**Hand-over: wafer cleaning room, 40 benches a year**

The customer cleans 100 mm wafers and does lift-off by hand in acetone, isopropanol and NMP at 15 to 35 °C, never acids. They need a freestanding stainless steel ventilated wet bench with a solvent bath, a rinse sink and a lit deck.

**Room.** Everything that sticks out must fit a bay 1,650 mm wide and 1,150 mm deep, and stay below 2,250 mm. Empty mass: 270 kg at most. People stand at it, so the deck belongs 750 to 1,000 mm above the floor.

**Air.** A 203 mm bore duct draws 1,000 m³/h at 240 Pa suction. We need 0.4 m/s into a working opening at least 300 mm high. Many benches share the fan: each is trimmed by hand, holds its setting, and goes to full draw if the setting lets go.

**Work.** Carriers are 143 mm long and weigh up to 2 kg loaded. The bath needs 110 mm of solvent above the carrier's foot, 140 mm of bare wall above that, and a charge of 11 litres at most. The sink needs 20 litres with the same bare wall. Faces need splash protection that stays where it is put. The deck carries 500 N. The tanks need 600 lux.

**Waste.** Spent solvent goes to the building's trapped, vented line, 19.05 mm tube, 120 mm above the floor behind the bench. The bath should empty in two minutes, controlled from the front. A spill of the larger tank, brim-full, must stay in the bench. Leaks at pipe fittings go to a sump connection of the same tube, 70 mm up.

**Safety.** Supply is 120 V; nitrogen comes at 2 bar in 6.35 mm tube. Nothing electrical may ignite vapour. If the exhaust fails, the light goes out and an alarm sounds. Fire suppression is the building's.

The maker is a general stainless fabricator with sheet, tube and machining in house, and the usual outside suppliers of castings, mouldings, plastics, glass, coatings and catalogue parts.

## Design

## What the air and the liquids demand

The duct gives 1,000 m³/h, or 0.278 m³/s. At 0.4 m/s that feeds at most 0.69 m² of opening, so the bench cannot be open all round.

The sink is the larger tank. Brim-full it holds 52 litres, which sets the spill volume. With both tanks brimming (76 kg of NMP) and 500 N on the deck, the feet carry (243 + 76) × 9.81 + 500 = 3.6 kN. If the bench rocks onto two feet, each takes 1.8 kN.

The tanks and the basin drain by gravity to 120 mm, so height is the scarce dimension. From the deck at 880 mm down come the tanks, the spill basin, the valves and the outlet.

## Choices that shape the bench

| Question | Chosen | Alternative and why it loses |
|---|---|---|
| Where the air leaves | Slots in the rear wall | A canopy open on three sides has (1.39 + 2 × 0.76) × 0.4 = 1.16 m²: 0.24 m/s, and vapour rises past the face |
| Spent solvent | Piped to the building's line | A can for the sink's 26.6 litres weighs over 20 kg full and must be lifted out |
| Ignition | Electrics in a nitrogen-purged head | Separately rated fittings need a rating for every device and entry |
| Face protection | Folding toughened glass | Acrylic and polycarbonate are attacked by acetone |
| Lower doors | Sliding | A hinged door would sweep 458 mm towards the operator's legs |
| Tanks | Bent and welded | Deep drawing needs dies for each tank, for 40 sets a year |

## Pulling air across the tanks evenly

The head's face stands 535 mm behind the apron, so the operator looks straight down into the middle of both tanks. Between deck and head the opening is 1,393 × 400 mm. That gives 0.50 m/s, or about 0.46 m/s once the air drawn through the cabinet is taken off.

Above the rim the sides run forward to the edge of the lowered shield and close the ends under it. Air then enters in front of the sink, through 1,393 × 326 mm and some narrow gaps, at about 0.55 m/s. Sides that ended at the head's face would let it in from the ends, behind the sink's front edge.

Four slots, 1,224 mm long and set 6 mm open, have 0.029 m² in all. Air passes them at up to 9.5 m/s but rises in the 97 mm deep plenum at only 0.278 / (1.393 × 0.097) = 2.1 m/s. The slots therefore control the distribution, not the distance to the duct. Behind each, a shutter slides 10 mm, from shut to fully open, and is clamped by two thumb nuts.

The collar is 202 mm outside and slips into the duct with 1 mm of play. Below it a damper turns 80 degrees and is clamped by a wing nut on its lever. A 0.69 kg weight on the lever pulls it open with at least 0.69 × 9.81 × 0.05 = 0.34 N·m. Against it stand 240 × 0.442 × 0.049 × 0.0245 = 0.13 N·m of air, if the whole suction acts on one half of the blade only, and about 0.03 N·m of bush friction. The blade's own weight, screwed behind the shaft, would hardly overcome the friction. The wing nut has to hold up to 0.45 N·m, which is 10 N at its radius of 45 mm.

## Getting liquid down without trapping it

Tank floors fall 5 degrees to a 70 mm gutter. The carrier grid's top lies 12.6 mm above the bath's gutter, so 110 mm of solvent over it needs 9.4 litres and leaves 161 mm of wall.

The deck lies loose with 2 mm gaps, and spills run off its side edges into a sloped basin. Two 65 mm sleeves let the tank drains through the basin's floor. Up to their tops it holds (912 × 65 − 12,600) mm² × 1,393 mm = 65 litres.

Three identical feed pipes bring the drains forward to ball valves, whose levers stand 56 mm behind the doorway. The header leaves at 143 mm. A pan under the fittings drains at 84 mm. The pipes and their metal stays also earth the tanks, since the deck is not welded to the shell.

## Frame, deck and shield

The frame is 38 × 38 × 3 mm tube up to 403 mm. Above that the 2 mm sides, tied by baffle, head and back wall, are the structure.

The 2 mm deck has two hat stiffeners. With 500 N midway along the 715 mm between ledges, the moment is 89 N·m. One hat alone, 23 mm deep with 18,000 mm⁴, sees 60 MPa.

The shield is 1,388 × 374 × 4 mm glass, 5.2 kg. Its weight at 188 mm gives 9.6 N·m. Three 6.8 N·m torque hinges hold twice that at any angle; raising the glass from level takes (20.4 + 9.6) / 0.375 = 80 N at its edge.

Lowered, it reaches 375 × cos 5° + 6 = 380 mm in front of the head's face, over 70 mm past the sink's front edge. Glass 100 mm shorter would end 26 mm short of that edge even when level. The hinges' heels meet the head's underside at 5 degrees below level, where 369 − (375 × sin 5° + 10) = 326 mm stay open above the rim. Hanging straight down, the glass would close the opening.

## Keeping vapour from the contacts

The head encloses 1,393 × 328.5 × 264.5 mm, or 121 litres. A 0.7 mm orifice passes an estimated 11 l/min of nitrogen, so 45 minutes give four changes before the purge switch closes. A suction gauge then feeds the lamp, or the buzzer if suction is lost. The lamp shines through 5 mm toughened glass between two sponge gaskets, each squeezed from 6 to 4 mm against hard spacers.

## Pieces and processes at 40 a year

| Pieces | Material | Process | What it asks |
|---|---|---|---|
| Shell, plenum, exhaust box, pan, stays | 304 | Laser, press brake, TIG; passivated | One inside bend radius for most bends; torch access |
| Deck, tanks, grids, cover | 316L | Same; electropolished | Low carbon for welded seams; nowhere for liquid to stay |
| Basin | 316L | Laser, bend, weld; passivated | Seal welds |
| Frame, foot plates | 304 | Saw, drill, tap, weld | Vented hollows; thread clear of welds |
| Feed and branch pipes | 316L | Tube bender | 40 mm radius, straight ends |
| Drain bosses, gas stubs, plug, knob | 316L | Turning | Stock drill sizes |
| Straight pipes, sleeves | 316L | Sawn from tube | Square, deburred ends |
| Damper shaft | 304 | Saw, mill, tap | Flats on one side |
| Damper lever with its weight | 304 | Laser, saw, TIG, powder coat | Coated after welding; bare D hole |
| Door tracks | UHMW-PE | Routing | Round groove ends |
| Panel keepers; damper bushes | Acetal; PTFE | Milling; turning | Short, plain shapes |
| Doors, head panel | 304 | Laser, bend, powder coat | Bare running edges |
| Gaskets | EPDM sponge | Cut from sheet | Webs wider than the thickness |

Bought: valves, unions, tees, levelling feet, hinges, toughened glass, lamp, gauges, switches, and clinch studs and nuts.

## Order of assembly

1. Weld frame and foot plates. Press studs and nuts into the loose panels.
2. Weld on sides, front, basin, baffle, head and, last, the back wall; passivate.
3. Fit rivet nuts, feet, doors in their tracks, screen and slot panel.
4. Lower in the welded deck and tanks; connect pipes, valves, stays and pan from behind.
5. Fit lens, lamp and electrics, then the exhaust box.
6. Close the head; hang the shield; add strainers, grids, hatch, cover and rear panel. Test for leaks, earthing and airflow.

## Check against the brief

| Target | Result | Verdict |
|---|---|---|
| Width 1,650 mm | 1,463 over toggle and stop button; about 1,505 with the cord | Met |
| Depth 1,150; height 2,250 mm | 1,015; 2,022 | Met |
| Mass 270 kg | 243 kg | Met |
| Deck 750 to 1,000 mm | 880 | Met |
| Opening 300 mm | 353 from the rim to the hinges with the shield up; 326 with it lowered to its stop | Met |
| Inflow 0.4 m/s | About 0.46; 0.55 with the shield lowered | Met by calculation |
| 1,000 m³/h at 240 Pa | Losses estimated only; slots, screen, throat, damper and collar have to be added up | To be worked out, then tested |
| Duct 203 mm | 1 mm play | Met |
| Trim held; full draw if released | Clamped lever; 0.34 N·m open it against an estimated 0.16 | To be tested |
| Bath: 110 mm solvent, 140 mm wall, 11 l | 110, 161, 9.4 | Met |
| Sink 20 l | 26.6 l with 140 mm of wall | Met |
| Shield stays put | 20.4 against 9.6 N·m | Met |
| Faces shielded from splashes | Lowered glass ends over 70 mm past the sink's front edge; cover depends on where the eyes are | Missed for an upright operator; see below |
| Deck 500 N | 60 MPa over a stiffener from this load alone; corners and full tanks not worked out | To be calculated and tested |
| 600 lux | About 700 estimated | To be tested |
| Bath empty in 2 min | About 1 min, at an estimated 11 l/min | To be tested |
| Valves worked from the front | 56 mm behind the doorway | Met |
| Spill of 52 l | 65 l | Met |
| Fitting leaks to the sump | Pan lies under the valves, unions and tees | Met |
| Outlets above 120 and 70 mm | 143 and 84 | Met |
| Carrier 143 mm long, 2 kg | Smaller grid 313 × 223 mm; 49 MPa in the middle of the larger, about twice that near a free edge; 316L yields at 170 MPa | Met |
| Nitrogen and drain tubes | Weld ends of 6.35 and 19.05 mm | Met |
| Supply 120 V | Lamp, buzzer and purge switch for 120 V, other switches for 250 V | Met |
| Acetone, isopropanol, NMP | 316 and 316L, PTFE and glass where wetted; powder coat's resistance to drips not shown | Coated samples to be tested |
| No ignition; light out and alarm | Purge and suction switches; no alarm while the purge switch, breaker or emergency stop is open | Alarm missed then; the rest to be tested |

**Weak spots**

- The sink's front edge is 307 mm in front of the head's face and 636 mm from the slots. Capture there needs a smoke test, with the shield up and lowered. The sides that run forward above the rim cost reach from the ends.
- The lowered glass lies between the whole sink and an eye 1,600 mm up only if that eye is about 100 mm or more behind the apron's front. If the operator stands more upright, straight splashes from the front of the sink can pass the glass. Before release the glass and the sides must reach further forward, or the sink must move back. Splash cover has to be tried with short and tall operators.
- The damper's weight is sized from estimates of the air's torque and the bush friction. Its opening from every setting, and the wing nut's hold against it, have to be tested at 240 Pa.
- With 16 mm² of leaks the head is estimated to fall to 33 Pa, close to the 25 Pa cut-out, so its gaskets matter. Its leakage has to be measured, and the orifice enlarged if the margin is too thin.
- The buzzer is fed through the purge switch, breaker and emergency stop. If the exhaust fails during the purge, or after one of these has opened, it stays silent. It needs its own suction contact and a two-pole feed from ahead of them, all rated for use without purge.
- Both tanks spilling brim-full (74 litres) would overtop the sleeves into the pan.
- Less than half the doorway opens at a time, and the deck lifts out only after two unions are undone.

design.py (build123d, millimetres) builds the pieces and their assembly, and ends with product, the parts list, where each made piece names the folder of its shop programs. Its other words: bodies: what moves as one, the first standing still; joins: how the copies of a body hold; joints: a tree, each at 0 in the pose drawn; after: joints that move first; holds_by: the pair that keeps a setting, or hand, or load; lifts_off: kept on by its weight, or free to be pulled out; stops: copies that meet at the end of a range; cables: drawn only; order: each copy with the way it comes from, and how far; show: about six seconds of the product at work; comes_out: pulls right out; along: threaded on before the wire is fixed; carries: the load of its use; yearly: how many are made in a year; spec: the ratings, loads, sizes and flows of such a product; harnesses: wires and cables with their ends, holds and runs, cut to length. Part 1 of 3:

FILE: design.py
"""Stainless steel ventilated wet bench for solvent work."""
from functools import cache
from math import atan2, cos, degrees, hypot, radians, sqrt, tan

from build123d import *


# Shell: y counts from the apron, z from the floor
WIDTH, DEPTH, HEIGHT = 1397, 965, 1549
SHEET, PLATE, THICK = 1.5, 2, 3
BEND_R, NOSE_R, CORNER_R, FLANGE, BRIM = 2, 8, 5, 25, 15
SKIRT_Z, KNEE_Z, APRON_Z, DECK_Z, RIM_Z, HEAD_Z = 24, 398, 705, 880, 905, 1280
RIM_Y, TOE_Y, HEAD_Y, BAFFLE_Y = 75, 105, 535, 865
INNER = WIDTH - 2 * PLATE
LEDGE_Z, FLOOR_Z, ROOF_Z, BACK_Y = DECK_Z - FLANGE, HEAD_Z + SHEET, HEIGHT - SHEET, DEPTH - SHEET
FRONT_LINE = [(0, RIM_Z, NOSE_R), (0, APRON_Z), (TOE_Y, KNEE_Z), (TOE_Y, SKIRT_Z)]
END_LINE = [(HEAD_Y, 1259), (156, 1226, NOSE_R), (156, RIM_Z)]  # the sides close the ends, 5 under the lowered shield
CLEAR = {4: 4.5, 5: 5.5, 6: 6.6, 12: 12.5, 16: 16.5, 22: 22.5, 63: 63.5}
CLINCH_HOLE, RIVET_HOLE, RIVET_L, FIT = 5.4, 7, 10, 0.35
WASHER_T, TOOTHED_T, STUD_WAY = 1, {4: 0.5, 5: 0.6}, 6
# Soft closed-cell EPDM sponge (25 kPa), drawn at its free thickness; it is squeezed by a third to a hard stop
GASKET, GASKET_SET, GASKET_W, BOX_GASKET = 6, 4, 8, 3

# Frame
TUBE, TUBE_WALL, TUBE_R, VENT_D, STEM_HOLE = 38, 3, 5, 4, 18
FOOT_PLATE, FOOT_Z = (60, TUBE, 16), 20
FOOT_X = (INNER - FOOT_PLATE[0]) / 2
RAIL_YS = (TOE_Y + SHEET + TUBE / 2, BACK_Y - TUBE / 2)
RAIL_ZS = (FOOT_Z + FOOT_PLATE[2] + TUBE / 2, 384)
CROSS_XS, POST_X = (-600, 0, 600), (INNER - TUBE) / 2
CROSS_L, POST_L = RAIL_YS[1] - RAIL_YS[0] - TUBE, RAIL_ZS[1] - RAIL_ZS[0] - TUBE
SILL_Z, LINTEL_Z = RAIL_ZS[0] + TUBE / 2, RAIL_ZS[1] - TUBE / 2
SERVICE_XS, SERVICE_TOP = (-600, -300, 0, 300, 600), RAIL_ZS[1] + 9

# Sliding doors
DOORWAY, DOORWAY_R, DOOR_Z = (892, 276), 12, (SILL_Z + LINTEL_Z) / 2
TRACK = (940, TUBE, 12)
GROOVE_W, GROOVE_DEPTH, DOOR_LIFT, GROOVE_YS = 3, 4, 5, (-9, -2)  # lifted, a door swings out over its lower track
TRACK_HOLES = [(x, 9) for x in (-420, -140, 140, 420)]
DOOR = (458, POST_L - 2 * (TRACK[2] - GROOVE_DEPTH), PLATE)
DOOR_X, DOOR_TRAVEL = 225, 400  # the finger hole stops 22 short of the shut door
FINGER_D, FINGER_X, FINGER_Y, PULL = 22, 212, -8, (5, 250, 12)
GROOVE_L = DOOR[0] + DOOR_TRAVEL - sqrt(GROOVE_W ** 2 - DOOR[2] ** 2)
LOWER_GROOVES = [(s * (DOOR_X - DOOR_TRAVEL / 2), y) for s, y in zip((-1, 1), GROOVE_YS)]
UPPER_GROOVES = [(-x, y) for x, y in LOWER_GROOVES]

# Exhaust slots and their shutters
SLOT_L, SLOT_H, SLOT_OPEN, SLOT_PITCH = 1224, 10, 6, 75
SLOT_ZS = [927 + SLOT_PITCH * i for i in range(4)]
SHUTTER_L, SHUTTER_X, PROBE_D, PROBE_Z = 1290, 628, 6, 948
THUMB_H, THUMB_TURNS = 11.5, 4  # a retainer on each stud keeps its thumb nut on
SLOT_PANEL, SLOT_PANEL_Z, PLENUM_WINDOW = (INNER - 6, 388), 1078, (1300, 370)  # it comes off to open the plenum
SLOT_PANEL_HOLES = [(x, SLOT_PANEL_Z + z) for x in (-662, 662) for z in (-80, 80)]
RIB_Z, BAFFLE_WEB = 1040, 90  # an angle across the back wall, and the web that carries the rear ledge

# Deck and tanks
DECK_GAP, HAT_W, HAT_XS = 2, 40, (-117, 117)
DECK_YS = (RIM_Y + DECK_GAP, BAFFLE_Y - FLANGE - DECK_GAP)
DECK_L, DECK_MID = DECK_YS[1] - DECK_YS[0], sum(DECK_YS) / 2
ACCESS, ACCESS_Y, GRIP_D = (162, 400), 390, 25  # a hatch over the basin's strainer, and holes for a gloved finger
BATH, BATH_AT = (333, 243), (-345, 450)
SINK, SINK_AT, CURB = (434, 424), (385, 440), 10
TANK_Z, GUTTER, FALL = 595, 70, tan(radians(5))
GRID_GAP, GRID_SLOT, GRID_PITCH = 10, (85, 8), (25, 95)
COVER, LIP, LIP_ANGLE = (SINK[0] + 4, SINK[1] + 4), 18, 30
KNOB_D, KNOB_H, KNOB_NECK, KNOB_CONE, KNOB_HOLE, KNOB_AT = 22, 14, 14, 10, 11, (-195, -170)
PLUG_D, PLUG_H, PLUG_HOLE, PLUG_SPIGOT, PLUG_AT = 38, 8, 22, 21.5, (175, 805)
PAN, PAN_Y = (1310, 810, 26.5), 552

# Drains: three valves behind the doors empty into the building's trapped and vented solvent waste line
DRAIN_Y, DRAIN_XS = SINK_AT[1], (BATH_AT[0], (BATH_AT[0] + SINK_AT[0]) / 2, SINK_AT[0])
BOSS_D, BOSS_H, BOSS_SPIGOT, BOSS_MOUTH, BOSS_BORE, BOSS_SOCKET, STRAINER_SEAT = 38, 16, 34, 26, 16, 8, 30
STRAINER_HOLE, STRAINER_RINGS = 3, ((6, 7), (11, 14))  # 148 mm2, all over the boss's mouth
BASIN_Z, BASIN_RISE, SLEEVE_D, SLEEVE_H = 519, 30, 50.8, 65  # to the sleeves' tops the basin holds 65 l; the brim-full sink has 52
PIPE_D, PIPE_WALL, PIPE_R, PIPE_END, SOCKET_D = 19.05, 1.6, 40, 50, 19.25
VALVE_Z, VALVE_SEAT, VALVE_BORE, BALL_R, HANDLE_L = 270, 25, 15, 12, 90
NUT_L, UNION_STOP, TEE_SEAT, TEE_ARM = 24, 5, 22, 33
SPOOL_L, FEED_END, SWING, OUTLET_L, OUTLET_FALL = 58, 68, 77, 804, 1.5
STAY, STAY_TOP, STAY_XS, U_BOLT_R, U_BOLT_LEG = (70, 35, 275), 12, (-12, 12), 13, 20
VALVE_XS, VALVE_Y = [x + s * SWING for x, s in zip(DRAIN_XS, (1, 1, -1))], RAIL_YS[0] + TUBE / 2 + STAY[1] + PIPE_D / 2
TAIL_L, TAIL_Z = TANK_Z - BASIN_Z + SPOOL_L, BASIN_Z - BOSS_H + BOSS_SOCKET - SPOOL_L
FEED_RUN, FEED_DROP = hypot(SWING, DRAIN_Y - VALVE_Y), TAIL_Z - UNION_STOP - VALVE_Z - VALVE_SEAT
FEED_LINE = [(0, 0), (0, -FEED_END), (FEED_RUN, FEED_END - FEED_DROP), (FEED_RUN, -FEED_DROP)]
OUTLET_X, HEADER_Z = DRAIN_XS[1] - SWING, VALVE_Z - VALVE_SEAT - SPOOL_L - TEE_SEAT
BRANCH_X, BRANCH_DROP = OUTLET_X - VALVE_XS[0] - TEE_SEAT, SPOOL_L + TEE_SEAT
BRANCH_LINE = [(0, 0), (0, (BRANCH_X - PIPE_END) * FALL - BRANCH_DROP), (BRANCH_X - PIPE_END, -BRANCH_DROP), (BRANCH_X, -BRANCH_DROP)]
STAY_X, PAN_DRAIN, PIPE_WAY = -OUTLET_X - PIPE_D / 2, (150, 10), 26

# Head panel, eye shield and lamp
PANEL, PANEL_R, PANEL_Z, PANEL_LAP, LINER_DEPTH, HOOK = (1294, 195), 12, 1406.5, 12, 50, 10
HATCH = (PANEL[0] - 2 * PANEL_LAP, PANEL[1] - 2 * PANEL_LAP)
KEEPER, KEEPER_X, KEEPER_LIP, NOTCH = (52, 20, 8), 417, 3, 2
KEEPER_HOLES = [(-16, 10), (16, 10)]
HINGE_L, HINGE_R, HINGE_LEAF, HINGE_XS = 130, 6, 26, (-629, 0, 629)
KNUCKLE_XS = (-45, 45)
HINGE_HOLES = [(-35, 19), (35, 19)]
HINGE_Y, HINGE_Z = HEAD_Y - HINGE_R, HEAD_Z - HINGE_R
SHIELD, SHIELD_HOLE, BUSH_FLANGE = (INNER - 5, 374, 4), 8, 2  # clear, folded up over the head panel
SHIELD_TURN = 95  # lowered, it slopes 5 degrees and reaches past the sink's front edge
SHIELD_HOLES = [(x + u, v) for x in HINGE_XS for u, v in HINGE_HOLES]
LAMP, LAMP_Y, LAMP_X, LAMP_LIFT = (1200, 70, 60), 690, 615, 20  # close over the lens, for 700 lux over the tanks' middles
LENS, LENS_FRAME, WINDOW = (1095, 135, 5), (1128, 168), (1072, 112)  # the glass lies between two gaskets, inside the spacers
LENS_HOLES = [(220 * (i - 1.5), y) for i in range(4) for y in (-72, 72)] + [(x, y) for x in (-552, 552) for y in (-50, 50)]
LENS_STACK = LENS[2] + 2 * GASKET_SET

# Fittings, as (y, z) on the sides and (x, z) on the baffle
SWITCH_AT, SWITCH_PIVOT, SWITCH_THROW, TAB_PITCH, TAB_TIP = (770, 1425), 9.5, 25, 14, 30
GLAND_AT, BREAKER_AT, GAUGE_AT, MONITOR_AT = (800, 1425), (740, 1425), (700, 1485), (610, 1485)
STOP_AT, BUZZER_AT, PANEL_BOND_AT, LINER_BOND_X = (640, 1385), (700, 1385), (590, 1420), 380
TAP_AT, EARTH_AT, CLIP_XS, CLIP_Z = (560, 1500), (650, 1370), (420, 180, -60, -300, -540), 1425
CASE_L, BEZEL_H, PORT_OFFSET, STOP_STROKE = 45, 10, 15, 4
CLIP_H, LUG_T = 6, 0.8
STUB_D, STUB_BORE, STUB_L, STUB_RIM = 6.35, 4.5, 20, 24  # weld end 6.35
PURGE_IN, PURGE_OUT = (570, 690), (-570, 690)  # on the roof
ORIFICE, ORIFICE_L = 0.7, 3  # from 2 bar it meters 11 l/min of nitrogen, which keep the head 130 Pa above the room

# Exhaust box and damper
BOX_W, BOX_H, BOX_FOOT, BOX_BROW, BOX_KNEE = 450, 408, 105, 240, 156
BOX_Y, BOX_Z = 955, HEIGHT + PLATE + THICK
BOX_LINE = [(-BOX_BROW, BOX_H), (-BOX_FOOT, BOX_KNEE), (-BOX_FOOT, 0)]
COLLAR_D, COLLAR_H, COLLAR_Y, COLLAR_Z = 202, 60, 836, BOX_Z + BOX_H  # slips into a 203 (8 in) duct
THROAT, THROAT_Y, SCREEN, MESH = (446, 80), 912, (490, 90), (22, 20)
SCREEN_HOLES = [(-235, 0), (235, 0)]
SEAT, SEAT_Y, SEAT_SPACER = (504, 142), -18, 12
SEAT_HOLES = [(120 * i, -77) for i in range(-2, 3)] + [(-240, 41), (240, 41)]
DAMPER_Y, DAMPER_Z, DAMPER_TURN = BOX_Y - BOX_FOOT / 2, 1650, 80
SHAFT_D, SHAFT_FLAT, SHAFT_TAP, SHAFT_LEAD = 12, 4, 12, 2
BUSH_D, BUSH_L, BUSH_RIM, BUSH_RIM_T, BUSH_BORE = 16, 6, 24, 2, 12.2
BLADE, BLADE_SEAT, BLADE_XS = (442, 98), 443, (-180, 0, 180)
LEVER_L, LEVER_W, QUADRANT_R, SPACER_L = 62, 22, 45, 6
WEIGHT, WEIGHT_AT = (50, 45), (50, -42)  # behind the shaft at every setting, so that it always opens the damper
LEVER_X = -BOX_W / 2 - SPACER_L
SHAFT_L = 2 * (THICK - 0.5 - LEVER_X)

ON = (Align.CENTER, Align.CENTER, Align.MIN)
UNDER = (Align.CENTER, Align.CENTER, Align.MAX)
# Turns that point a piece's z axis
FRONT, BACK, LEFT, RIGHT, DOWN = Rot(90, 0, 0), Rot(-90, 0, 0), Rot(0, -90, 0), Rot(0, 90, 0), Rot(0, 180, 0)
KEEPERS = [Pos(KEEPER_X, HEAD_Y, PANEL_Z) * FRONT * Rot(0, 0, a) * Pos(0, PANEL[1] / 2 - NOTCH) for a in (0, 180)]
TEES = [Pos(VALVE_XS[1], VALVE_Y, HEADER_Z), Pos(OUTLET_X, VALVE_Y, HEADER_Z) * Rot(-90 - OUTLET_FALL, 0, 0)]
OUTLET, PAN_OUTLET = TEES[1] * Pos(Z=TEE_SEAT), Pos(PAN_DRAIN[0], PAN_Y + PAN[1] / 2, SILL_Z + PAN_DRAIN[1]) * BACK


def outlet_z(y):
    return HEADER_Z - (y - VALVE_Y) * tan(radians(OUTLET_FALL))


def folded(line, t=SHEET):
    """Section of a bent sheet that lies to the left of the line. A third number is a bend's own radius."""
    points = [Vector(p[:2]) for p in line]
    radii = [(p[2] if len(p) > 2 else BEND_R) + t * ((b - a).cross(c - b).Z > 0)
             for p, a, b, c in zip(line[1:], points, points[1:], points[2:])]
    with BuildSketch() as section:
        with BuildLine():
            FilletPolyline(points, radius=radii)
            offset(amount=t, side=Side.LEFT)
        make_face()
    return section.sketch


def cheek(line, bends):
    """Outline of a plate that closes the end of a bent sheet, rounded where that is bent."""
    with BuildSketch() as outline:
        Polygon([p[:2] for p in line], align=None)
        for p in bends:
            fillet(outline.vertices().sort_by_distance(p[:2])[0], (p[2] if len(p) > 2 else BEND_R) + SHEET)
    return outline.sketch


def channel(line, length, t=SHEET):
    """A bent sheet that runs along y."""
    with BuildPart() as part:
        with BuildSketch(Plane.XZ):
            add(folded(line, t))
        extrude(amount=length / 2, both=True)
    return part.part


def span(line, length=INNER):
    """A bent sheet that runs along x."""
    with BuildPart() as part:
        with BuildSketch(Plane.YZ):
            add(folded(line))
        extrude(amount=length / 2, both=True)
    return part.part


def tray(size, t):
    """A sheet with its four edges bent down."""
    relief = 2 * (BEND_R + t) + 1
    with BuildPart() as part:
        Box(*size, align=UNDER)
        fillet(part.edges().group_by(Axis.Z)[-1], BEND_R + t)
        offset(amount=-t, openings=part.faces().sort_by(Axis.Z)[0])
        with GridLocations(*size[:2], 2, 2):
            Box(relief, relief, size[2], align=UNDER, mode=Mode.SUBTRACT)
    return part.part


def ring(outside, bore, height):
    with BuildPart() as part:
        Cylinder(outside / 2, height, align=ON)
        Hole(bore / 2)
    return part.part


# ---- Frame
def frame_tube(length, *drillings):
    """Square tube along x; each drilling is a diameter and its places, each through one wall."""
    with BuildPart() as part:
        with BuildSketch(Plane.YZ):
            RectangleRounded(TUBE, TUBE, TUBE_R)
            offset(amount=-TUBE_WALL, mode=Mode.SUBTRACT)
        extrude(amount=length / 2, both=True)
        for d, places in drillings:
            with Locations(places):
                Hole(d / 2, TUBE / 2)
    return part.part


STEM_PLACES = [Pos(x, 0, -TUBE / 2) * DOWN for x in (-FOOT_X, FOOT_X)]
TRACK_PLACES = [Pos(x, y, TUBE / 2) for x, y in TRACK_HOLES]
SERVICE_PLACES = [Pos(x, TUBE / 2, 0) * BACK for x in SERVICE_XS]
FRONT_STAY_PLACES = [Pos(x, TUBE / 2, 0) * BACK for x in STAY_XS]
REAR_STAY_PLACES = [Pos(x, -TUBE / 2, 0) * FRONT for x in STAY_XS]
VENT_PLACES = [Pos(0, 0, -TUBE / 2) * DOWN]


def make_front_rail():
    return frame_tube(INNER, (STEM_HOLE, STEM_PLACES), (RIVET_HOLE, TRACK_PLACES + FRONT_STAY_PLACES))


def make_rear_rail():
    return frame_tube(INNER, (STEM_HOLE, STEM_PLACES), (RIVET_HOLE, SERVICE_PLACES + REAR_STAY_PLACES))


def make_cross_rail():
    return frame_tube(CROSS_L, (VENT_D, VENT_PLACES))


def make_post():
    return frame_tube(POST_L, (VENT_D, VENT_PLACES))


def make_foot_plate():
    with BuildPart() as part:
        Box(*FOOT_PLATE, align=ON)
        Hole(16 / 2)
    return part.part


# ---- Shell
def side(*holes):
    line = [(DEPTH, SKIRT_Z), (DEPTH, HEIGHT), (HEAD_Y, HEIGHT, NOSE_R), *END_LINE, *FRONT_LINE]
    with BuildPart() as part:
        with BuildSketch(Plane.YZ):
            add(cheek(line, line[2:-1]))
            for at, d in holes:
                with Locations(at):
                    Circle(d / 2, mode=Mode.SUBTRACT)
        extrude(amount=PLATE)
    return part.part


def make_left_side():
    return side((SWITCH_AT, CLEAR[12]))


def make_right_side():
    return side((GLAND_AT, CLEAR[16]), (BREAKER_AT, CLEAR[12]), (GAUGE_AT, CLEAR[63]), (MONITOR_AT, CLEAR[63]),
                (STOP_AT, CLEAR[22]), (BUZZER_AT, CLEAR[22]), (PANEL_BOND_AT, 5))


def make_front():
    with BuildPart() as part:
        add(span([(RIM_Y, LEDGE_Z - FLANGE), (RIM_Y, RIM_Z), *FRONT_LINE]))
        with BuildSketch(Pos(0, TOE_Y, DOOR_Z) * FRONT):
            RectangleRounded(*DOORWAY, DOORWAY_R)
        extrude(amount=-SHEET, mode=Mode.SUBTRACT)
    return part.part


def make_basin():
    # Floor of the spill basin and the plenum, falling to a gutter
    lean, back = TOE_Y / (APRON_Z - KNEE_Z), BACK_Y - DRAIN_Y
    lap = [((APRON_Z - BASIN_Z - z) * lean + SHEET * sqrt(1 + lean ** 2) - DRAIN_Y, z) for z in (BASIN_RISE + FLANGE, BASIN_RISE)]
    with BuildPart() as part:
        add(span([*lap, (-GUTTER / 2, 0), (GUTTER / 2, 0), (back, BASIN_RISE), (back, BASIN_RISE + FLANGE)]))
        with Locations((DRAIN_XS[1], 0)):
            Hole((BOSS_SPIGOT + FIT) / 2)
        with Locations([(x, 0) for x in DRAIN_XS[::2]]):
            Hole(SLEEVE_D / 2 - SHEET)
    return part.part


def make_baffle():
    with BuildPart() as part:
        add(span([(0, ROOF_Z - DECK_Z), (0, 0), (-FLANGE, 0), (-FLANGE, -BAFFLE_WEB)]))
        with BuildSketch(Pos(Z=-DECK_Z) * FRONT):
            with Locations((0, SLOT_PANEL_Z)):
                RectangleRounded(*PLENUM_WINDOW, CORNER_R)
            for places, d in ((SLOT_PANEL_HOLES, CLINCH_HOLE), ([TAP_AT], STUB_BORE), ([EARTH_AT], 5)):
                with Locations(places):
                    Circle(d / 2)
        extrude(amount=-SHEET, mode=Mode.SUBTRACT)
    return part.part


def make_slot_panel():
    with BuildPart() as part:
        with BuildSketch():
            with Locations((0, SLOT_PANEL_Z)):
                RectangleRounded(*SLOT_PANEL, CORNER_R)
            with Locations([(0, z) for z in SLOT_ZS]):
                SlotOverall(SLOT_L, SLOT_H, mode=Mode.SUBTRACT)
            with Locations([(x, z + SLOT_OPEN - SLOT_H / 2) for z in SLOT_ZS for x in (-SHUTTER_X, SHUTTER_X)]):
                SlotOverall(SLOT_H + 5, STUD_WAY, rotation=90, mode=Mode.SUBTRACT)
            for places, d in ((SLOT_PANEL_HOLES, CLEAR[5]), ([(0, PROBE_Z)], PROBE_D)):
                with Locations(places):
                    Circle(d / 2, mode=Mode.SUBTRACT)
        extrude(amount=SHEET)
    return part.part


def make_ledge():
    # Stock angle: two carry the deck, one stiffens the back wall
    with BuildPart() as part:
        with BuildSketch(Plane.YZ):
            Rectangle(FLANGE, THICK, align=Align.MIN)
            Rectangle(THICK, FLANGE, align=Align.MIN)
        extrude(amount=INNER / 2, both=True)
    return part.part


def make_shutter():
    # An angle behind each slot, with an ear for a stud at each end
    with BuildPart() as part:
        add(span([(0, BRIM), (0, -FLANGE), (FLANGE, -FLANGE)], SHUTTER_L))
        with BuildSketch(Plane.XZ):
            with Locations((0, SLOT_H / 2 - SLOT_OPEN)):
                RectangleRounded(SLOT_L, FLANGE, BEND_R, align=(Align.CENTER, Align.MIN))
            with Locations((-SHUTTER_X, 0), (SHUTTER_X, 0)):
                Circle(5 / 2)
        extrude(amount=-SHEET, mode=Mode.SUBTRACT)
    return part.part


def make_back_wall():
    with BuildPart() as part:
        Box(INNER, SHEET, ROOF_Z - SERVICE_TOP - 2, align=UNDER)
    return part.part


def make_service_panel():
    with BuildPart() as part:
        with Locations((0, 0, SERVICE_TOP)):
            Box(INNER - 10, SHEET, SERVICE_TOP - SKIRT_Z, align=UNDER)
        fillet(part.edges().filter_by(Axis.Y), CORNER_R)
        with Locations([Pos(x, 0, z) * BACK for x in SERVICE_XS for z in RAIL_ZS]):
            Hole(CLEAR[6] / 2)
        with BuildSketch(Plane.XZ):  # notches, so that it lifts off the connected drains
            for x, z in ((OUTLET_X, outlet_z(DEPTH)), (PAN_DRAIN[0], SILL_Z + PAN_DRAIN[1])):
                SlotCenterPoint((x, 0), (x, z), PIPE_WAY)
        extrude(amount=SHEET, both=True, mode=Mode.SUBTRACT)
    return part.part


def make_head():
    height = HEIGHT - HEAD_Z
    with BuildPart() as part:
        add(span([(DEPTH - HEAD_Y, height), (0, height, NOSE_R), (0, 0), (FLANGE, 0)]))
        with BuildSketch(Pos(Z=-HEAD_Z) * FRONT):
            with Locations((0, PANEL_Z)):
                RectangleRounded(*HATCH, 1)
            with Locations([(x, HINGE_Z + z) for x, z in SHIELD_HOLES]):
                Circle(CLEAR[4] / 2)
        extrude(amount=-SHEET, mode=Mode.SUBTRACT)
        with Locations([Pos(0, -HEAD_Y, -HEAD_Z) * keeper * Pos(at) for keeper in KEEPERS for at in KEEPER_HOLES]):
            Hole(CLINCH_HOLE / 2, SHEET)
        with BuildSketch(Pos(0, -HEAD_Y, height)):
            with Locations((0, THROAT_Y)):
                RectangleRounded(*THROAT, BEND_R)
                with Locations(SEAT_HOLES + SCREEN_HOLES):
                    Circle(5 / 2)
            with Locations(PURGE_IN, PURGE_OUT):
                Circle(STUB_BORE / 2)
        extrude(amount=-SHEET, mode=Mode.SUBTRACT)
    return part.part


def make_head_floor():
    front, back = HEAD_Y + FLANGE - BRIM - LAMP_Y, BAFFLE_Y - LAMP_Y
    with BuildPart() as part:
        add(span([(front, 0), (back, 0), (back, FLANGE)]))
        with BuildSketch():  # the lamp's window
            RectangleRounded(*WINDOW, CORNER_R)
            with Locations(LENS_HOLES):
                Circle(4 / 2)
            with Locations((-LAMP_X, 0), (LAMP_X, 0)):
                Circle(5 / 2)
        extrude(amount=SHEET, mode=Mode.SUBTRACT)
    return part.part


# ---- Doors
def track(grooves, depth):
    # The round groove ends stop the doors at their corners
    with BuildPart() as part:
        Box(*TRACK, align=ON)
        with BuildSketch(Plane.XY.offset(TRACK[2])):
            with Locations(grooves):
                SlotCenterToCenter(GROOVE_L, GROOVE_W)
        extrude(amount=-depth, mode=Mode.SUBTRACT)
        with Locations(TRACK_HOLES):
            Hole(CLEAR[6] / 2)
    return part.part


def make_lower_track():
    return track(LOWER_GROOVES, GROOVE_DEPTH)


def make_upper_track():
    return track(UPPER_GROOVES, GROOVE_DEPTH + DOOR_LIFT)


def make_left_door():
    # Its meeting edge is bent forward as a pull
    x, z = DOOR[0] / 2, -PLATE / 2
    with BuildPart() as part:
        Box(*DOOR)
        add(channel([(x, z), (x + PULL[0], z), (x + PULL[0], PULL[2])], PULL[1], PLATE))
    return part.part


def make_right_door():
    with BuildPart() as part:
        Box(*DOOR)
        with Locations((FINGER_X, FINGER_Y)):
            Hole(FINGER_D / 2)
    return part.part


# ---- Deck, tanks and drip pan
def tank_line(width, top):
    height, rise = top - TANK_Z, (width - GUTTER) / 2 * FALL
    return [(-width / 2, height), (-width / 2, rise), (-GUTTER / 2, 0), (GUTTER / 2, 0), (width / 2, rise), (width / 2, height)]


BATH_LINE, SINK_LINE = tank_line(BATH[0], DECK_Z), tank_line(SINK[0], DECK_Z + CURB)
PAN_LINE = [(-PAN[0] / 2, PAN[2]), (-PAN[0] / 2, 0), (PAN[0] / 2, 0), (PAN[0] / 2, PAN[2])]


def make_deck():
    with BuildPart() as part:
        with Locations((0, DECK_MID)):
            add(tray((INNER - 2 * DECK_GAP, DECK_L, FLANGE), PLATE))
        with BuildSketch():
            for (width, length), at in ((BATH, BATH_AT), (SINK, SINK_AT)):
                with Locations(at):
                    Rectangle(width + FIT, length + FIT)
            with Locations((0, ACCESS_Y)):
                RectangleRounded(*ACCESS, CORNER_R)
            with Locations(PLUG_AT):
                Circle(PLUG_HOLE / 2)
        extrude(amount=-PLATE, mode=Mode.SUBTRACT)
    return part.part


def make_deck_hatch():
    # Lies flush in the deck, on the stiffeners' brims
    with BuildPart() as part:
        with BuildSketch():
            RectangleRounded(ACCESS[0] - 1, ACCESS[1] - 1, CORNER_R)
            with Locations((0, GRIP_D - ACCESS[1] / 2)), GridLocations(2 * GRIP_D, 0, 2, 1):
                Circle(GRIP_D / 2, mode=Mode.SUBTRACT)
        extrude(amount=PLATE)
    return part.part


def make_stiffener():
    x, z = HAT_W / 2, PLATE + SHEET - FLANGE  # hat section
    return channel([(x + FLANGE, 0), (x, 0), (x, z), (-x, z), (-x, 0), (-x - FLANGE, 0)], DECK_L - 2 * (BEND_R + PLATE + 1))


def tank(line, length, drain_y):
    with BuildPart() as part:
        add(channel(line, length - 2 * SHEET))
        with Locations((0, drain_y)):
            Hole((BOSS_SPIGOT + FIT) / 2)
    return part.part


def end_plate(line):
    with BuildPart() as part:
        with BuildSketch(Plane.XZ):
            add(cheek(line, line[1:-1]))
        extrude(amount=SHEET / 2, both=True)
    return part.part


def make_bath():
    return tank(BATH_LINE, BATH[1], DRAIN_Y - BATH_AT[1])


def make_bath_end():
    return end_plate(BATH_LINE)


def make_sink():
    return tank(SINK_LINE, SINK[1], DRAIN_Y - SINK_AT[1])


def make_sink_end():
    return end_plate(SINK_LINE)


def make_drip_pan():
    return channel(PAN_LINE, PAN[1] - 2 * SHEET)


def make_pan_end():
    return end_plate(PAN_LINE)


def make_pan_back():
    # Its outlet is piped to the building's spill sump
    with BuildPart() as part:
        add(end_plate(PAN_LINE))
        with Locations(FRONT * Pos(PAN_DRAIN)):
            Hole(PIPE_D / 2 - PIPE_WALL)
    return part.part


def grid(size):
    """A level stand for the wafer cassette; its edges lie on the tank's sloping floor."""
    width, length = size[0] - 2 * GRID_GAP, size[1] - 2 * GRID_GAP
    with BuildPart() as part:
        with BuildSketch():
            RectangleRounded(width, length, CORNER_R)
            with GridLocations(*GRID_PITCH, width // GRID_PITCH[0], length // GRID_PITCH[1]):
                SlotOverall(*GRID_SLOT, rotation=90, mode=Mode.SUBTRACT)
            with Locations((0, -GRIP_D)), GridLocations(3 * GRID_PITCH[0], 0, 2, 1):
                Circle(GRIP_D / 2, mode=Mode.SUBTRACT)
        extrude(amount=PLATE)
    return part.part


def grid_z(size):
    return TANK_Z + SHEET + ((size[0] - GUTTER) / 2 - GRID_GAP) * FALL


def make_bath_grid():
    return grid(BATH)


def make_sink_grid():
    return grid(SINK)


def make_cover():
    # Four flared lips centre it on the sink's curb, and overlap the opening by 20
    with BuildPart() as part:
        Box(*COVER, SHEET, align=UNDER)
        for i in range(4):
            reach, half = COVER[i % 2] / 2, COVER[1 - i % 2] / 2 - 1
            bend, mitre = Rot(0, 0, 90 * i) * Pos(reach, 0, -SHEET - BEND_R), half + LIP * cos(radians(LIP_ANGLE))
            with BuildSketch(bend * Location(Plane.YZ)), Locations((0, BEND_R + SHEET / 2)):
                Rectangle(2 * half, SHEET)
            revolve(axis=Axis.Y.located(bend), revolution_arc=LIP_ANGLE)
            with BuildSketch(bend * Rot(0, LIP_ANGLE, 0) * Pos(Z=BEND_R)):
                Polygon((0, -half), (LIP, -mitre), (LIP, mitre), (0, half), align=None)
            extrude(amount=SHEET)
        with Locations(KNOB_AT):
            Hole(4 / 2)
    return part.part


def make_knob():
    with BuildPart() as part:
        with BuildSketch(Plane.XZ):
            Polygon((0, 0), (KNOB_NECK / 2, 0), (KNOB_D / 2, KNOB_CONE), (KNOB_D / 2, KNOB_H), (0, KNOB_H), align=None)
        revolve()
        Cylinder(4 / 2, KNOB_HOLE, align=ON, mode=Mode.SUBTRACT)
    return part.part


def make_deck_plug():
    # Blanks the hole for a nitrogen gun's hose
    with BuildPart() as part:
        Cylinder(PLUG_D / 2, PLUG_H, align=ON)
        chamfer(part.edges().sort_by(Axis.Z)[-1], PLUG_H / 2)
        Cylinder(PLUG_SPIGOT / 2, PLUG_H, align=UNDER)
    return part.part


# ---- Drains
def make_drain_boss():
    # A funnel under the strainer's seat, and a socket for the welded tail
    with BuildPart() as part:
        Cylinder(BOSS_D / 2, BOSS_H, align=UNDER)
        add(ring(BOSS_SPIGOT, STRAINER_SEAT, SHEET))
        Cone(BOSS_BORE / 2, BOSS_MOUTH / 2, (BOSS_MOUTH - BOSS_BORE) / 2, align=UNDER, mode=Mode.SUBTRACT)
        with Locations(Pos(Z=-BOSS_H) * DOWN):
            CounterBoreHole(BOSS_BORE / 2, SOCKET_D / 2, BOSS_SOCKET)
    return part.part


def make_strainer():
    with BuildPart() as part:
        add(ring(STRAINER_SEAT - 0.5, CLEAR[4], SHEET))
        for radius, count in STRAINER_RINGS:
            with PolarLocations(radius, count):
                Hole(STRAINER_HOLE / 2)
    return part.part


def make_sleeve():
    return ring(SLEEVE_D, SLEEVE_D - 2 * SHEET, SLEEVE_H)


def pipe(length):
    return ring(PIPE_D, PIPE_D - 2 * PIPE_WALL, length)


def make_tank_tail():
    return pipe(TAIL_L)


def make_drop_pipe():
    return pipe(SPOOL_L)


def make_link_pipe():
    return pipe(2 * (SWING - TEE_SEAT))


def make_outlet_pipe():
    return pipe(OUTLET_L)  # weld end 19.05


def bent_pipe(line):
    with BuildPart() as part:
        with BuildLine(Plane.XZ):
            FilletPolyline(line, radius=PIPE_R)
        with BuildSketch():
            Circle(PIPE_D / 2)
            Circle(PIPE_D / 2 - PIPE_WALL, mode=Mode.SUBTRACT)
        sweep()
    return part.part


def make_feed_pipe():
    # Brings a drain forward to its valve; it swivels in its two ferrules before they are swaged
    return bent_pipe(FEED_LINE)


def make_branch_pipe():
    return bent_pipe(BRANCH_LINE)


# Seats of the U bolts: on the front stay's lip, and on the rear stay's web
STAY_SEATS = [Pos(-BRIM, STAY[1], HEADER_Z - RAIL_ZS[1]) * FRONT,
              Pos(0, STAY[1] / 2, outlet_z(RAIL_YS[1] - (TUBE + STAY[1]) / 2) - RAIL_ZS[1]) * LEFT * Rot(0, 0, 90)]
STAY_HOLES = [(0, -U_BOLT_R), (0, U_BOLT_R)]


def make_pipe_stay():
    # A channel that hangs from an upper rail. It holds the pipework, and earths the tanks through it, metal to metal
    with BuildPart() as part:
        with BuildSketch(Plane.XY.offset(STAY_TOP)):
            add(folded([(-STAY[0], 0), (0, 0), (0, STAY[1]), (-FLANGE, STAY[1])], PLATE))
        extrude(amount=STAY[2], dir=(0, 0, -1))
        with Locations(*[seat * Pos(at) for seat in STAY_SEATS for at in STAY_HOLES], *[Pos(x - STAY_X, 0) * BACK for x in STAY_XS]):
            Cylinder(CLEAR[6] / 2, PLATE, align=ON, mode=Mode.SUBTRACT)
    return part.part


def stub(bore):
    with BuildPart() as part:
        Cylinder(STUB_RIM / 2, PLATE, align=ON)
        Cylinder(STUB_D / 2, STUB_L, align=ON)
        Hole(bore / 2)
    return part.part


def make_gas_stub():
    return stub(STUB_BORE)


def make_purge_inlet():
    with BuildPart() as part:
        add(stub(ORIFICE))
        with Locations((0, 0, STUB_L)):
            Hole(STUB_BORE / 2, STUB_L - ORIFICE_L)
        with Locations((0, 0, ORIFICE_L)):
            CounterSinkHole(ORIFICE / 2, STUB_BORE / 2, counter_sink_angle=140)
    return part.part


# ---- Head fittings; the purged head is the electrical enclosure
def make_head_panel():
    with BuildPart() as part:
        with BuildSketch():
            RectangleRounded(*PANEL, PANEL_R)
            with Locations((KEEPER_X, -PANEL[1] / 2), (KEEPER_X, PANEL[1] / 2)):
                Rectangle(KEEPER[0] + 1, 2 * NOTCH + 0.5, mode=Mode.SUBTRACT)  # the keepers lock it here
        extrude(amount=SHEET)
    return part.part


def make_panel_liner():
    # Stiffens the panel; at the left its flanges hook behind the head's face
    y = HATCH[1] / 2 - 1
    with BuildPart() as part:
        with Locations((-HOOK, 0)):
            add(span([(y, -LINER_DEPTH), (y, 0), (-y, 0), (-y, -LINER_DEPTH)], HATCH[0] - 4))
        with Locations((-HATCH[0] / 2 - HOOK + 2, 0)):
            Box(2 * HOOK, HATCH[1], GASKET_SET + SHEET + 0.1, align=UNDER, mode=Mode.SUBTRACT)
        with Locations((LINER_BOND_X, 0)):
            Hole(5 / 2)
    return part.part


def gasket(opening):
    with BuildPart() as part:
        with BuildSketch():
            RectangleRounded(opening[0] + 2 * GASKET_W, opening[1] + 2 * GASKET_W, GASKET_W + 1)
            RectangleRounded(*opening, 1, mode=Mode.SUBTRACT)
        extrude(amount=GASKET)
    return part.part


def make_panel_gasket():
    return gasket(HATCH)


def make_keeper():
    with BuildPart() as part:
        with Locations((0, KEEPER[1] / 2 - KEEPER_LIP)):
            Box(*KEEPER, align=ON)
        with Locations((0, -KEEPER_LIP / 2)):
            Box(KEEPER[0], KEEPER_LIP, GASKET_SET + SHEET, align=ON, mode=Mode.SUBTRACT)
        with Locations(KEEPER_HOLES):
            Hole(CLEAR[4] / 2)
    return part.part


def make_lens_gasket():
    return gasket(WINDOW)


def make_lens_frame():
    with BuildPart() as part:
        with BuildSketch():
            RectangleRounded(*LENS_FRAME, CORNER_R)
            RectangleRounded(*WINDOW, CORNER_R, mode=Mode.SUBTRACT)
            with Locations(LENS_HOLES):
                Circle(CLEAR[5] / 2, mode=Mode.SUBTRACT)
        extrude(amount=THICK)
    return part.part


# ---- Exhaust box
def make_box_front():
    with BuildPart() as part:
        add(span([(-SHEET, BOX_H), *BOX_LINE], BOX_W - 2 * SHEET))
        chamfer(part.edges().filter_by(Axis.Z).group_by(Axis.Y)[-1], SHEET)  # clears the back's bends
        with Locations((0, COLLAR_Y - BOX_Y, BOX_H)):
            Hole(COLLAR_D / 2 - SHEET, SHEET)
    return part.part


def make_box_back():
    x, shaft = BOX_W / 2, Pos(0, DAMPER_Y - BOX_Y, DAMPER_Z - BOX_Z)
    with BuildPart() as part:
        with BuildSketch():
            add(folded([(x, -BOX_BROW), (x, 0), (-x, 0), (-x, -BOX_BROW)]))
        extrude(amount=BOX_H)
        with BuildSketch(Plane.YZ):
            add(cheek([(0, 0), (0, BOX_H), *BOX_LINE], BOX_LINE[:2]))
        extrude(amount=x, both=True, mode=Mode.INTERSECT)
        with Locations(shaft * LEFT):
            Hole((BUSH_D + FIT) / 2)
        with Locations(shaft * Pos(-x, 0, -QUADRANT_R) * LEFT):
            Hole(5 / 2, SHEET)
    return part.part


def make_collar():
    return ring(COLLAR_D, COLLAR_D - 2 * SHEET, COLLAR_H)


def seat_layer(opening, hole, thickness):
    with BuildPart() as part:
        with BuildSketch():
            with Locations((0, SEAT_Y)):
                RectangleRounded(*SEAT, CORNER_R)
            RectangleRounded(*opening, BEND_R, mode=Mode.SUBTRACT)
            with Locations(SEAT_HOLES):
                Circle(hole / 2, mode=Mode.SUBTRACT)
        extrude(amount=thickness)
    return part.part


def make_box_flange():
    return seat_layer(THROAT, STUD_WAY, THICK)


def make_box_gasket():
    return seat_layer(THROAT, SEAT_SPACER + 1, BOX_GASKET)


def make_screen():
    # Hangs under the throat on two wing nuts, and comes out through the plenum's window
    with BuildPart() as part:
        with BuildSketch():
            RectangleRounded(*SCREEN, BEND_R)
            with GridLocations(*MESH, THROAT[0] // MESH[0], THROAT[1] // MESH[1]):
                Rectangle(MESH[0] - 2, MESH[1] - 2, mode=Mode.SUBTRACT)
            with Locations(SCREEN_HOLES):
                Circle(STUD_WAY / 2, mode=Mode.SUBTRACT)
        extrude(amount=PLATE)
    return part.part


def make_damper_shaft():
    with BuildPart() as part:
        Cylinder(SHAFT_D / 2, SHAFT_L, rotation=(0, 90, 0))
        chamfer(part.edges().sort_by(Axis.X)[-1], SHAFT_LEAD)  # finds the bushes
        with Locations((0, 0, SHAFT_FLAT)):
            Box(BLADE_SEAT, SHAFT_D, SHAFT_D, align=ON, mode=Mode.SUBTRACT)
        with Locations((LEVER_X - THICK / 2, 0, SHAFT_FLAT)):
            Box(THICK, SHAFT_D, SHAFT_D, align=ON, mode=Mode.SUBTRACT)
        with Locations([(x, 0) for x in BLADE_XS]):
            Hole(4 / 2)
        with Locations(Pos(-SHAFT_L / 2, 0) * LEFT):
            Hole(4 / 2, SHAFT_TAP)
    return part.part


def make_damper_blade():
    # Sits behind its shaft, so that its weight helps to open the damper
    with BuildPart() as part:
        with BuildSketch():
            RectangleRounded(*BLADE, CORNER_R)
            with Locations([(x, 0) for x in BLADE_XS]):
                Circle(CLEAR[4] / 2, mode=Mode.SUBTRACT)
        extrude(amount=SHEET)
    return part.part


def make_damper_bush():
    with BuildPart() as part:
        Cylinder(BUSH_D / 2, BUSH_L, align=ON)
        Cylinder(BUSH_RIM / 2, BUSH_RIM_T, align=UNDER)
        Hole(BUSH_BORE / 2)
    return part.part


def make_damper_weight():
    # Welded to the lever; it opens the damper against the air if the wing nut comes loose
    with BuildPart() as part:
        Cylinder(WEIGHT[0] / 2, WEIGHT[1], align=ON)
        chamfer(part.edges().sort_by(Axis.Z)[-1], 2)
    return part.part


def make_damper_lever():
    # The stud in the arc slot stops the damper at both ends
    play = degrees((STUD_WAY - 5) / 2 / QUADRANT_R)
    with BuildPart() as part:
        with BuildSketch() as outline:
            with BuildLine(mode=Mode.PRIVATE):
                arc = CenterArc((0, 0), QUADRANT_R, 270 - DAMPER_TURN + play, DAMPER_TURN - 2 * play)
            with BuildLine():
                add(arc)
                Polyline(arc @ 1, (0, 0), arc @ 0)
            make_face()
            offset(amount=LEVER_W / 2 + 2)
            with Locations((0, (LEVER_L - LEVER_W / 2) / 2)):
                SlotCenterToCenter(LEVER_L - LEVER_W / 2, LEVER_W, rotation=90)
            with Locations((WEIGHT_AT[0] / 2, WEIGHT_AT[1] / 2)):  # the weight's arm
                SlotCenterToCenter(hypot(*WEIGHT_AT), LEVER_W, rotation=degrees(atan2(WEIGHT_AT[1], WEIGHT_AT[0])))
            SlotArc(arc, STUD_WAY, mode=Mode.SUBTRACT)
        extrude(amount=THICK)
        with BuildSketch():  # D hole
            Circle((SHAFT_D + FIT) / 2)
            split(bisect_by=Plane.YZ.offset(SHAFT_FLAT + FIT / 2), keep=Keep.BOTTOM)
        extrude(amount=THICK, mode=Mode.SUBTRACT)
    return part.part


# ---- Bought parts
@cache
def make_screw(d, length):
    with BuildPart() as part:
        Cylinder(d / 2, length, align=UNDER)
        Cylinder(0.95 * d, 0.55 * d, align=ON)
        fillet(part.edges().sort_by(Axis.Z)[-1], 0.45 * d)
    return part.part


def make_nut(d, flats, height):
    with BuildPart() as part:
        with BuildSketch():
            RegularPolygon(flats / 2, 6, major_radius=False)
        extrude(amount=height)
        Hole(d / 2)
    return part.part


@cache
def make_bolt(d, length, flats):
    with BuildPart() as part:
        Cylinder(d / 2, length, align=UNDER)
        with BuildSketch():
            RegularPolygon(flats / 2, 6, major_radius=False)
        extrude(amount=0.7 * d)
    return part.part


@cache
def make_rivet_nut():
    # Without its flush head and its bulge behind the wall
    return ring(RIVET_HOLE, 5, RIVET_L)


@cache
def make_stud(d, length):
    with BuildPart() as part:
        Cylinder(d / 2, length, align=ON)
    return part.part


@cache
def make_clinch_nut():
    with BuildPart() as part:
        Cylinder(7.9 / 2, 2, align=ON)
        Cylinder(CLINCH_HOLE / 2, 0.9, align=UNDER)
        Hole(4 / 2)
    return part.part


@cache
def make_thumb_nut(d, height):
    with BuildPart() as part:
        Cylinder(d, height, align=ON)
        with Locations((0, 0, height)):
            Cylinder(2 * d, d, align=UNDER)
        Hole(d / 2)
    return part.part


def make_wing_nut():
    with BuildPart() as part:
        Cone(5, 4, 6.5, align=ON)
        with BuildSketch(Plane.XZ):
            Polygon((3.5, 2), (12.5, 8.5), (12.5, 13), (8.5, 13), (3.5, 6.5), align=None)
            mirror(about=Plane.YZ)
        extrude(amount=1, both=True)
        Hole(5 / 2)
    return part.part


@cache
def make_foot():
    with BuildPart() as part:
        Cylinder(23, 10, align=ON)
        fillet(part.edges().sort_by(Axis.Z)[-1], 5)
        Cylinder(16 / 2, 62, align=ON)
    return part.part


def make_union(seat=UNION_STOP / 2):
    with BuildPart() as part:
        Cylinder(13, 2 * seat)
        with Locations(Pos(Z=seat), DOWN * Pos(Z=seat)):
            add(make_nut(PIPE_D, 29, NUT_L))
        Hole(VALVE_BORE / 2)
    return part.part


def make_valve_body():
    with BuildPart() as part:
        add(make_union(VALVE_SEAT))
        Cylinder(17, 40)
        with Locations(FRONT):
            Cylinder(16, 24, align=ON)
            with Locations((12, 11), (-11, -12)):
                Cylinder(2, 29, align=ON)  # stop lugs
            Cylinder(3.98, 24, align=ON, mode=Mode.SUBTRACT)  # the packing grips the stem
        Sphere(BALL_R, mode=Mode.SUBTRACT)
        Hole(VALVE_BORE / 2)
    return part.part


def make_valve_handle():
    with BuildPart() as part:
        Sphere(BALL_R, rotation=(0, 90, 0))
        with Locations(FRONT):
            Cylinder(4, 31, align=ON)
        with Locations(RIGHT):
            Hole(VALVE_BORE / 2)
        with BuildSketch(Plane.XZ.offset(25)):
            SlotCenterPoint((HANDLE_L / 2, 0), (0, 0), 18)
        extrude(amount=3)
    return part.part


def make_header():
    arms = [LEFT, Pos(), RIGHT]
    with BuildPart() as part:
        Box(2 * TEE_SEAT, 28, 28)
        with Locations(arms):
            Cylinder(13, TEE_ARM, align=ON)
        with Locations([arm * Pos(Z=TEE_ARM) for arm in arms]):
            CounterBoreHole(BOSS_BORE / 2, SOCKET_D / 2, TEE_ARM - TEE_SEAT, TEE_ARM)
    return part.part


def make_u_bolt():
    with BuildPart() as part:
        with BuildSketch():
            with Locations((0, U_BOLT_R)):
                Circle(6 / 2)
        revolve(axis=-Axis.X, revolution_arc=180)
        with Locations((0, -U_BOLT_R), (0, U_BOLT_R)):
            Cylinder(6 / 2, U_BOLT_LEG, align=ON)
    return part.part


def make_eye_shield():
    with BuildPart() as part:
        with BuildSketch():
            with Locations((0, 1 + SHIELD[1] / 2)):
                RectangleRounded(*SHIELD[:2], CORNER_R)
            with Locations(SHIELD_HOLES):
                Circle(SHIELD_HOLE / 2, mode=Mode.SUBTRACT)
        extrude(amount=SHIELD[2])
    return part.part


@cache
def make_shield_bush():
    with BuildPart() as part:
        Cylinder(16 / 2, BUSH_FLANGE, align=UNDER)
        Cylinder(6 / 2, BUSH_FLANGE + 3, align=UNDER)
        Hole(4.3 / 2)
    return part.part


def make_lens():
    with BuildPart() as part:
        Box(*LENS, align=ON)
    return part.part


def hinge_leaf(y, knuckles, length):
    with BuildPart() as part:
        with Locations((0, y, HINGE_R + 0.5)):
            Box(HINGE_L, HINGE_R, HINGE_LEAF - HINGE_R - 0.5, align=ON)
        with Locations([(x, 0) for x in knuckles]):
            Cylinder(HINGE_R - 0.2, length, rotation=(0, 90, 0))
            with Locations((0, y)):
                Box(length, HINGE_R - 0.4, HINGE_LEAF, align=ON)
        with Locations([Pos(x, 0, z) * FRONT for x, z in HINGE_HOLES]):
            Hole(4 / 2)
    return part.part


def make_fixed_leaf():
    with BuildPart() as part:
        add(hinge_leaf(HINGE_R / 2, KNUCKLE_XS, 40))
        Cylinder(3, HINGE_L, rotation=(0, 90, 0))
    return part.part


def make_moving_leaf():
    with BuildPart() as part:
        add(hinge_leaf(-HINGE_R / 2, (0,), 49.6))
        with Locations(Rot(-SHIELD_TURN, 0, 0)):  # this heel meets the head's underside and stops the lowered shield
            Box(49.6, 2.5 * HINGE_R, HINGE_R, align=(Align.CENTER, Align.MIN, Align.MIN))
        with Locations(RIGHT):
            Hole(3)
    return part.part


def make_lamp():
    with BuildPart() as part:
        with Locations((0, 0, LAMP_LIFT)):
            Box(*LAMP, align=ON)
        fillet(part.edges().filter_by(Axis.X).group_by(Axis.Z)[0], 20)
        with PolarLocations(0, 2):  # end brackets
            add(channel([(LAMP[0] / 2, LAMP[2]), (LAMP[0] / 2, 0), (LAMP_X + 10, 0)], 40, PLATE))
        with Locations((-LAMP_X, 0), (LAMP_X, 0)):
            Hole(STUD_WAY / 2)
    return part.part


def panel_unit():
    """Case, M12 bush and two 6.3 tabs; z = 0 is the panel's outer face."""
    with BuildPart() as part:
        with Locations((0, 0, -PLATE)):
            Box(30, 16, 20, align=UNDER)
            Cylinder(12 / 2, 14, align=ON)
        with Locations((-TAB_PITCH / 2, 0, -TAB_TIP), (TAB_PITCH / 2, 0, -TAB_TIP)):
            Box(0.8, 6.3, 8, align=ON)
    return part.part


def make_switch():
    neck = 1.5 / cos(radians(SWITCH_THROW))
    with BuildPart() as part:
        add(panel_unit())
        with Locations((0, 0, SWITCH_PIVOT)):
            Sphere(2.5, mode=Mode.SUBTRACT)
            Cone(neck, neck + 5 * tan(radians(SWITCH_THROW)), 5, align=ON, mode=Mode.SUBTRACT)
    return part.part


def make_toggle():
    with BuildPart() as part:
        Sphere(2.5)
        Cylinder(1.5, 8, align=ON)
        with Locations((0, 0, 8)):
            Cone(1.5, 3.5, 20, align=ON)
        fillet(part.edges().sort_by(Axis.Z)[-1], 2)
    return part.part


def make_breaker():
    with BuildPart() as part:
        add(panel_unit())
        Cylinder(3.5, 17, align=ON)
    return part.part


def round_unit(d, bezel):
    """A bezel outside the panel, and a threaded case with its terminals inside."""
    with BuildPart() as part:
        Cylinder(bezel / 2, BEZEL_H, align=ON)
        fillet(part.edges().sort_by(Axis.Z)[-1], 3)
        Cylinder(d / 2, CASE_L, align=UNDER)
    return part.part


def make_gauge():
    # One port at the back; the other is open to the room through the bezel
    with BuildPart() as part:
        add(round_unit(63, 73))
        with Locations((-PORT_OFFSET, 0, -CASE_L)):
            Cylinder(STUB_D / 2, STUB_L, align=UNDER)
    return part.part


def make_stop_switch():
    with BuildPart() as part:
        add(round_unit(22, 30))
        Cylinder(8, BEZEL_H, align=ON, mode=Mode.SUBTRACT)
    return part.part


def make_stop_button():
    with BuildPart() as part:
        Cylinder(8, BEZEL_H, align=ON)
        with Locations((0, 0, BEZEL_H)):
            Cylinder(20, 14, align=ON)
        fillet(part.edges().sort_by(Axis.Z)[-1], 8)
    return part.part


def make_gland():
    with BuildPart() as part:
        Cylinder(16 / 2, 8, align=UNDER)
        add(make_nut(8, 19, 3.5))
        Cylinder(15.2 / 2, 25, align=ON)
        with Locations((0, 0, 5.5)):
            Cylinder(21.2 / 2, 15, align=ON)
        Hole(6.3 / 2)
    return part.part


@cache
def make_cable_clip():
    with BuildPart() as part:
        Box(20, 20, 2, align=ON)
        with Locations(Pos(Z=CLIP_H) * RIGHT):
            Cylinder(4.8, 8)
            Hole(3.2)
    return part.part


if __name__ == "__main__":
    rear_rail, cross_rail, post, foot_plate = make_rear_rail(), make_cross_rail(), make_post(), make_foot_plate()
    shutter, stiffener, keeper = make_shutter(), make_stiffener(), make_keeper()
    bath_end, sink_end = make_bath_end(), make_sink_end()
    boss, strainer, sleeve, gas_stub, bush = make_drain_boss(), make_strainer(), make_sleeve(), make_gas_stub(), make_damper_bush()
    feed, branch, drop, valve, handle = make_feed_pipe(), make_branch_pipe(), make_drop_pipe(), make_valve_body(), make_valve_handle()
    fixed_leaf, moving_leaf = make_fixed_leaf(), make_moving_leaf()
    nut5, nut12, nut16, wing_nut = make_nut(5, 8, 4.7), make_nut(12, 18, 6), make_nut(16, 24, 8), make_wing_nut()
    lock_nut4, lock_nut5, lock_nut6 = make_nut(4, 7, 5), make_nut(5, 8, 6.2), make_nut(6, 10, 7)

    front_rails = [Pos(0, RAIL_YS[0], z) * way for z, way in zip(RAIL_ZS, (Pos(), DOWN))]
    rear_rails = [Pos(0, RAIL_YS[1], z) for z in RAIL_ZS]
    rivet_nuts = [rail * at for rails, places in ((front_rails, TRACK_PLACES), (rear_rails, SERVICE_PLACES)) for rail in rails for at in places]
    stay_nuts = [*[front_rails[1] * at for at in FRONT_STAY_PLACES], *[rear_rails[1] * at for at in REAR_STAY_PLACES]]
    feet = [Pos(x, y) for y in RAIL_YS for x in (-FOOT_X, FOOT_X)]
    tracks = [Pos(0, RAIL_YS[0], SILL_Z), Pos(0, RAIL_YS[0], LINTEL_Z) * DOWN]
    door_z = SILL_Z + TRACK[2] - GROOVE_DEPTH + DOOR[1] / 2
    doors = [Pos(s * DOOR_X, RAIL_YS[0] + y, door_z) * FRONT for s, y in zip((-1, 1), GROOVE_YS)]
    ledges = [(RIM_Y, LEDGE_Z, 0), (BAFFLE_Y - FLANGE, LEDGE_Z, 180), (BACK_Y, RIB_Z, 180)]
    baffle = Pos(Y=BAFFLE_Y) * FRONT
    setters = [baffle * Pos(x, z, SHEET) for z in SLOT_ZS for x in (-SHUTTER_X, SHUTTER_X)]
    drains = [Pos(x, DRAIN_Y, z) for x, z in zip(DRAIN_XS, (TANK_Z, BASIN_Z, TANK_Z))]
    tails, valves = [Pos(x, DRAIN_Y, TAIL_Z) for x in DRAIN_XS], [Pos(x, VALVE_Y, VALVE_Z) for x in VALVE_XS]
    swings = [Rot(0, 0, degrees(atan2(VALVE_Y - DRAIN_Y, to - x))) for x, to in zip(DRAIN_XS, VALVE_XS)]
    stays = [Pos(0, y, RAIL_ZS[1]) * Rot(0, 0, a) * Pos(STAY_X, TUBE / 2) for y, a in zip(RAIL_YS, (0, 180))]
    u_bolts = [stay * at for stay, at in zip(stays, STAY_SEATS)]
    cover = Pos(*SINK_AT, DECK_Z + CURB + SHEET)
    panel = Pos(0, HEAD_Y - GASKET_SET, PANEL_Z) * FRONT
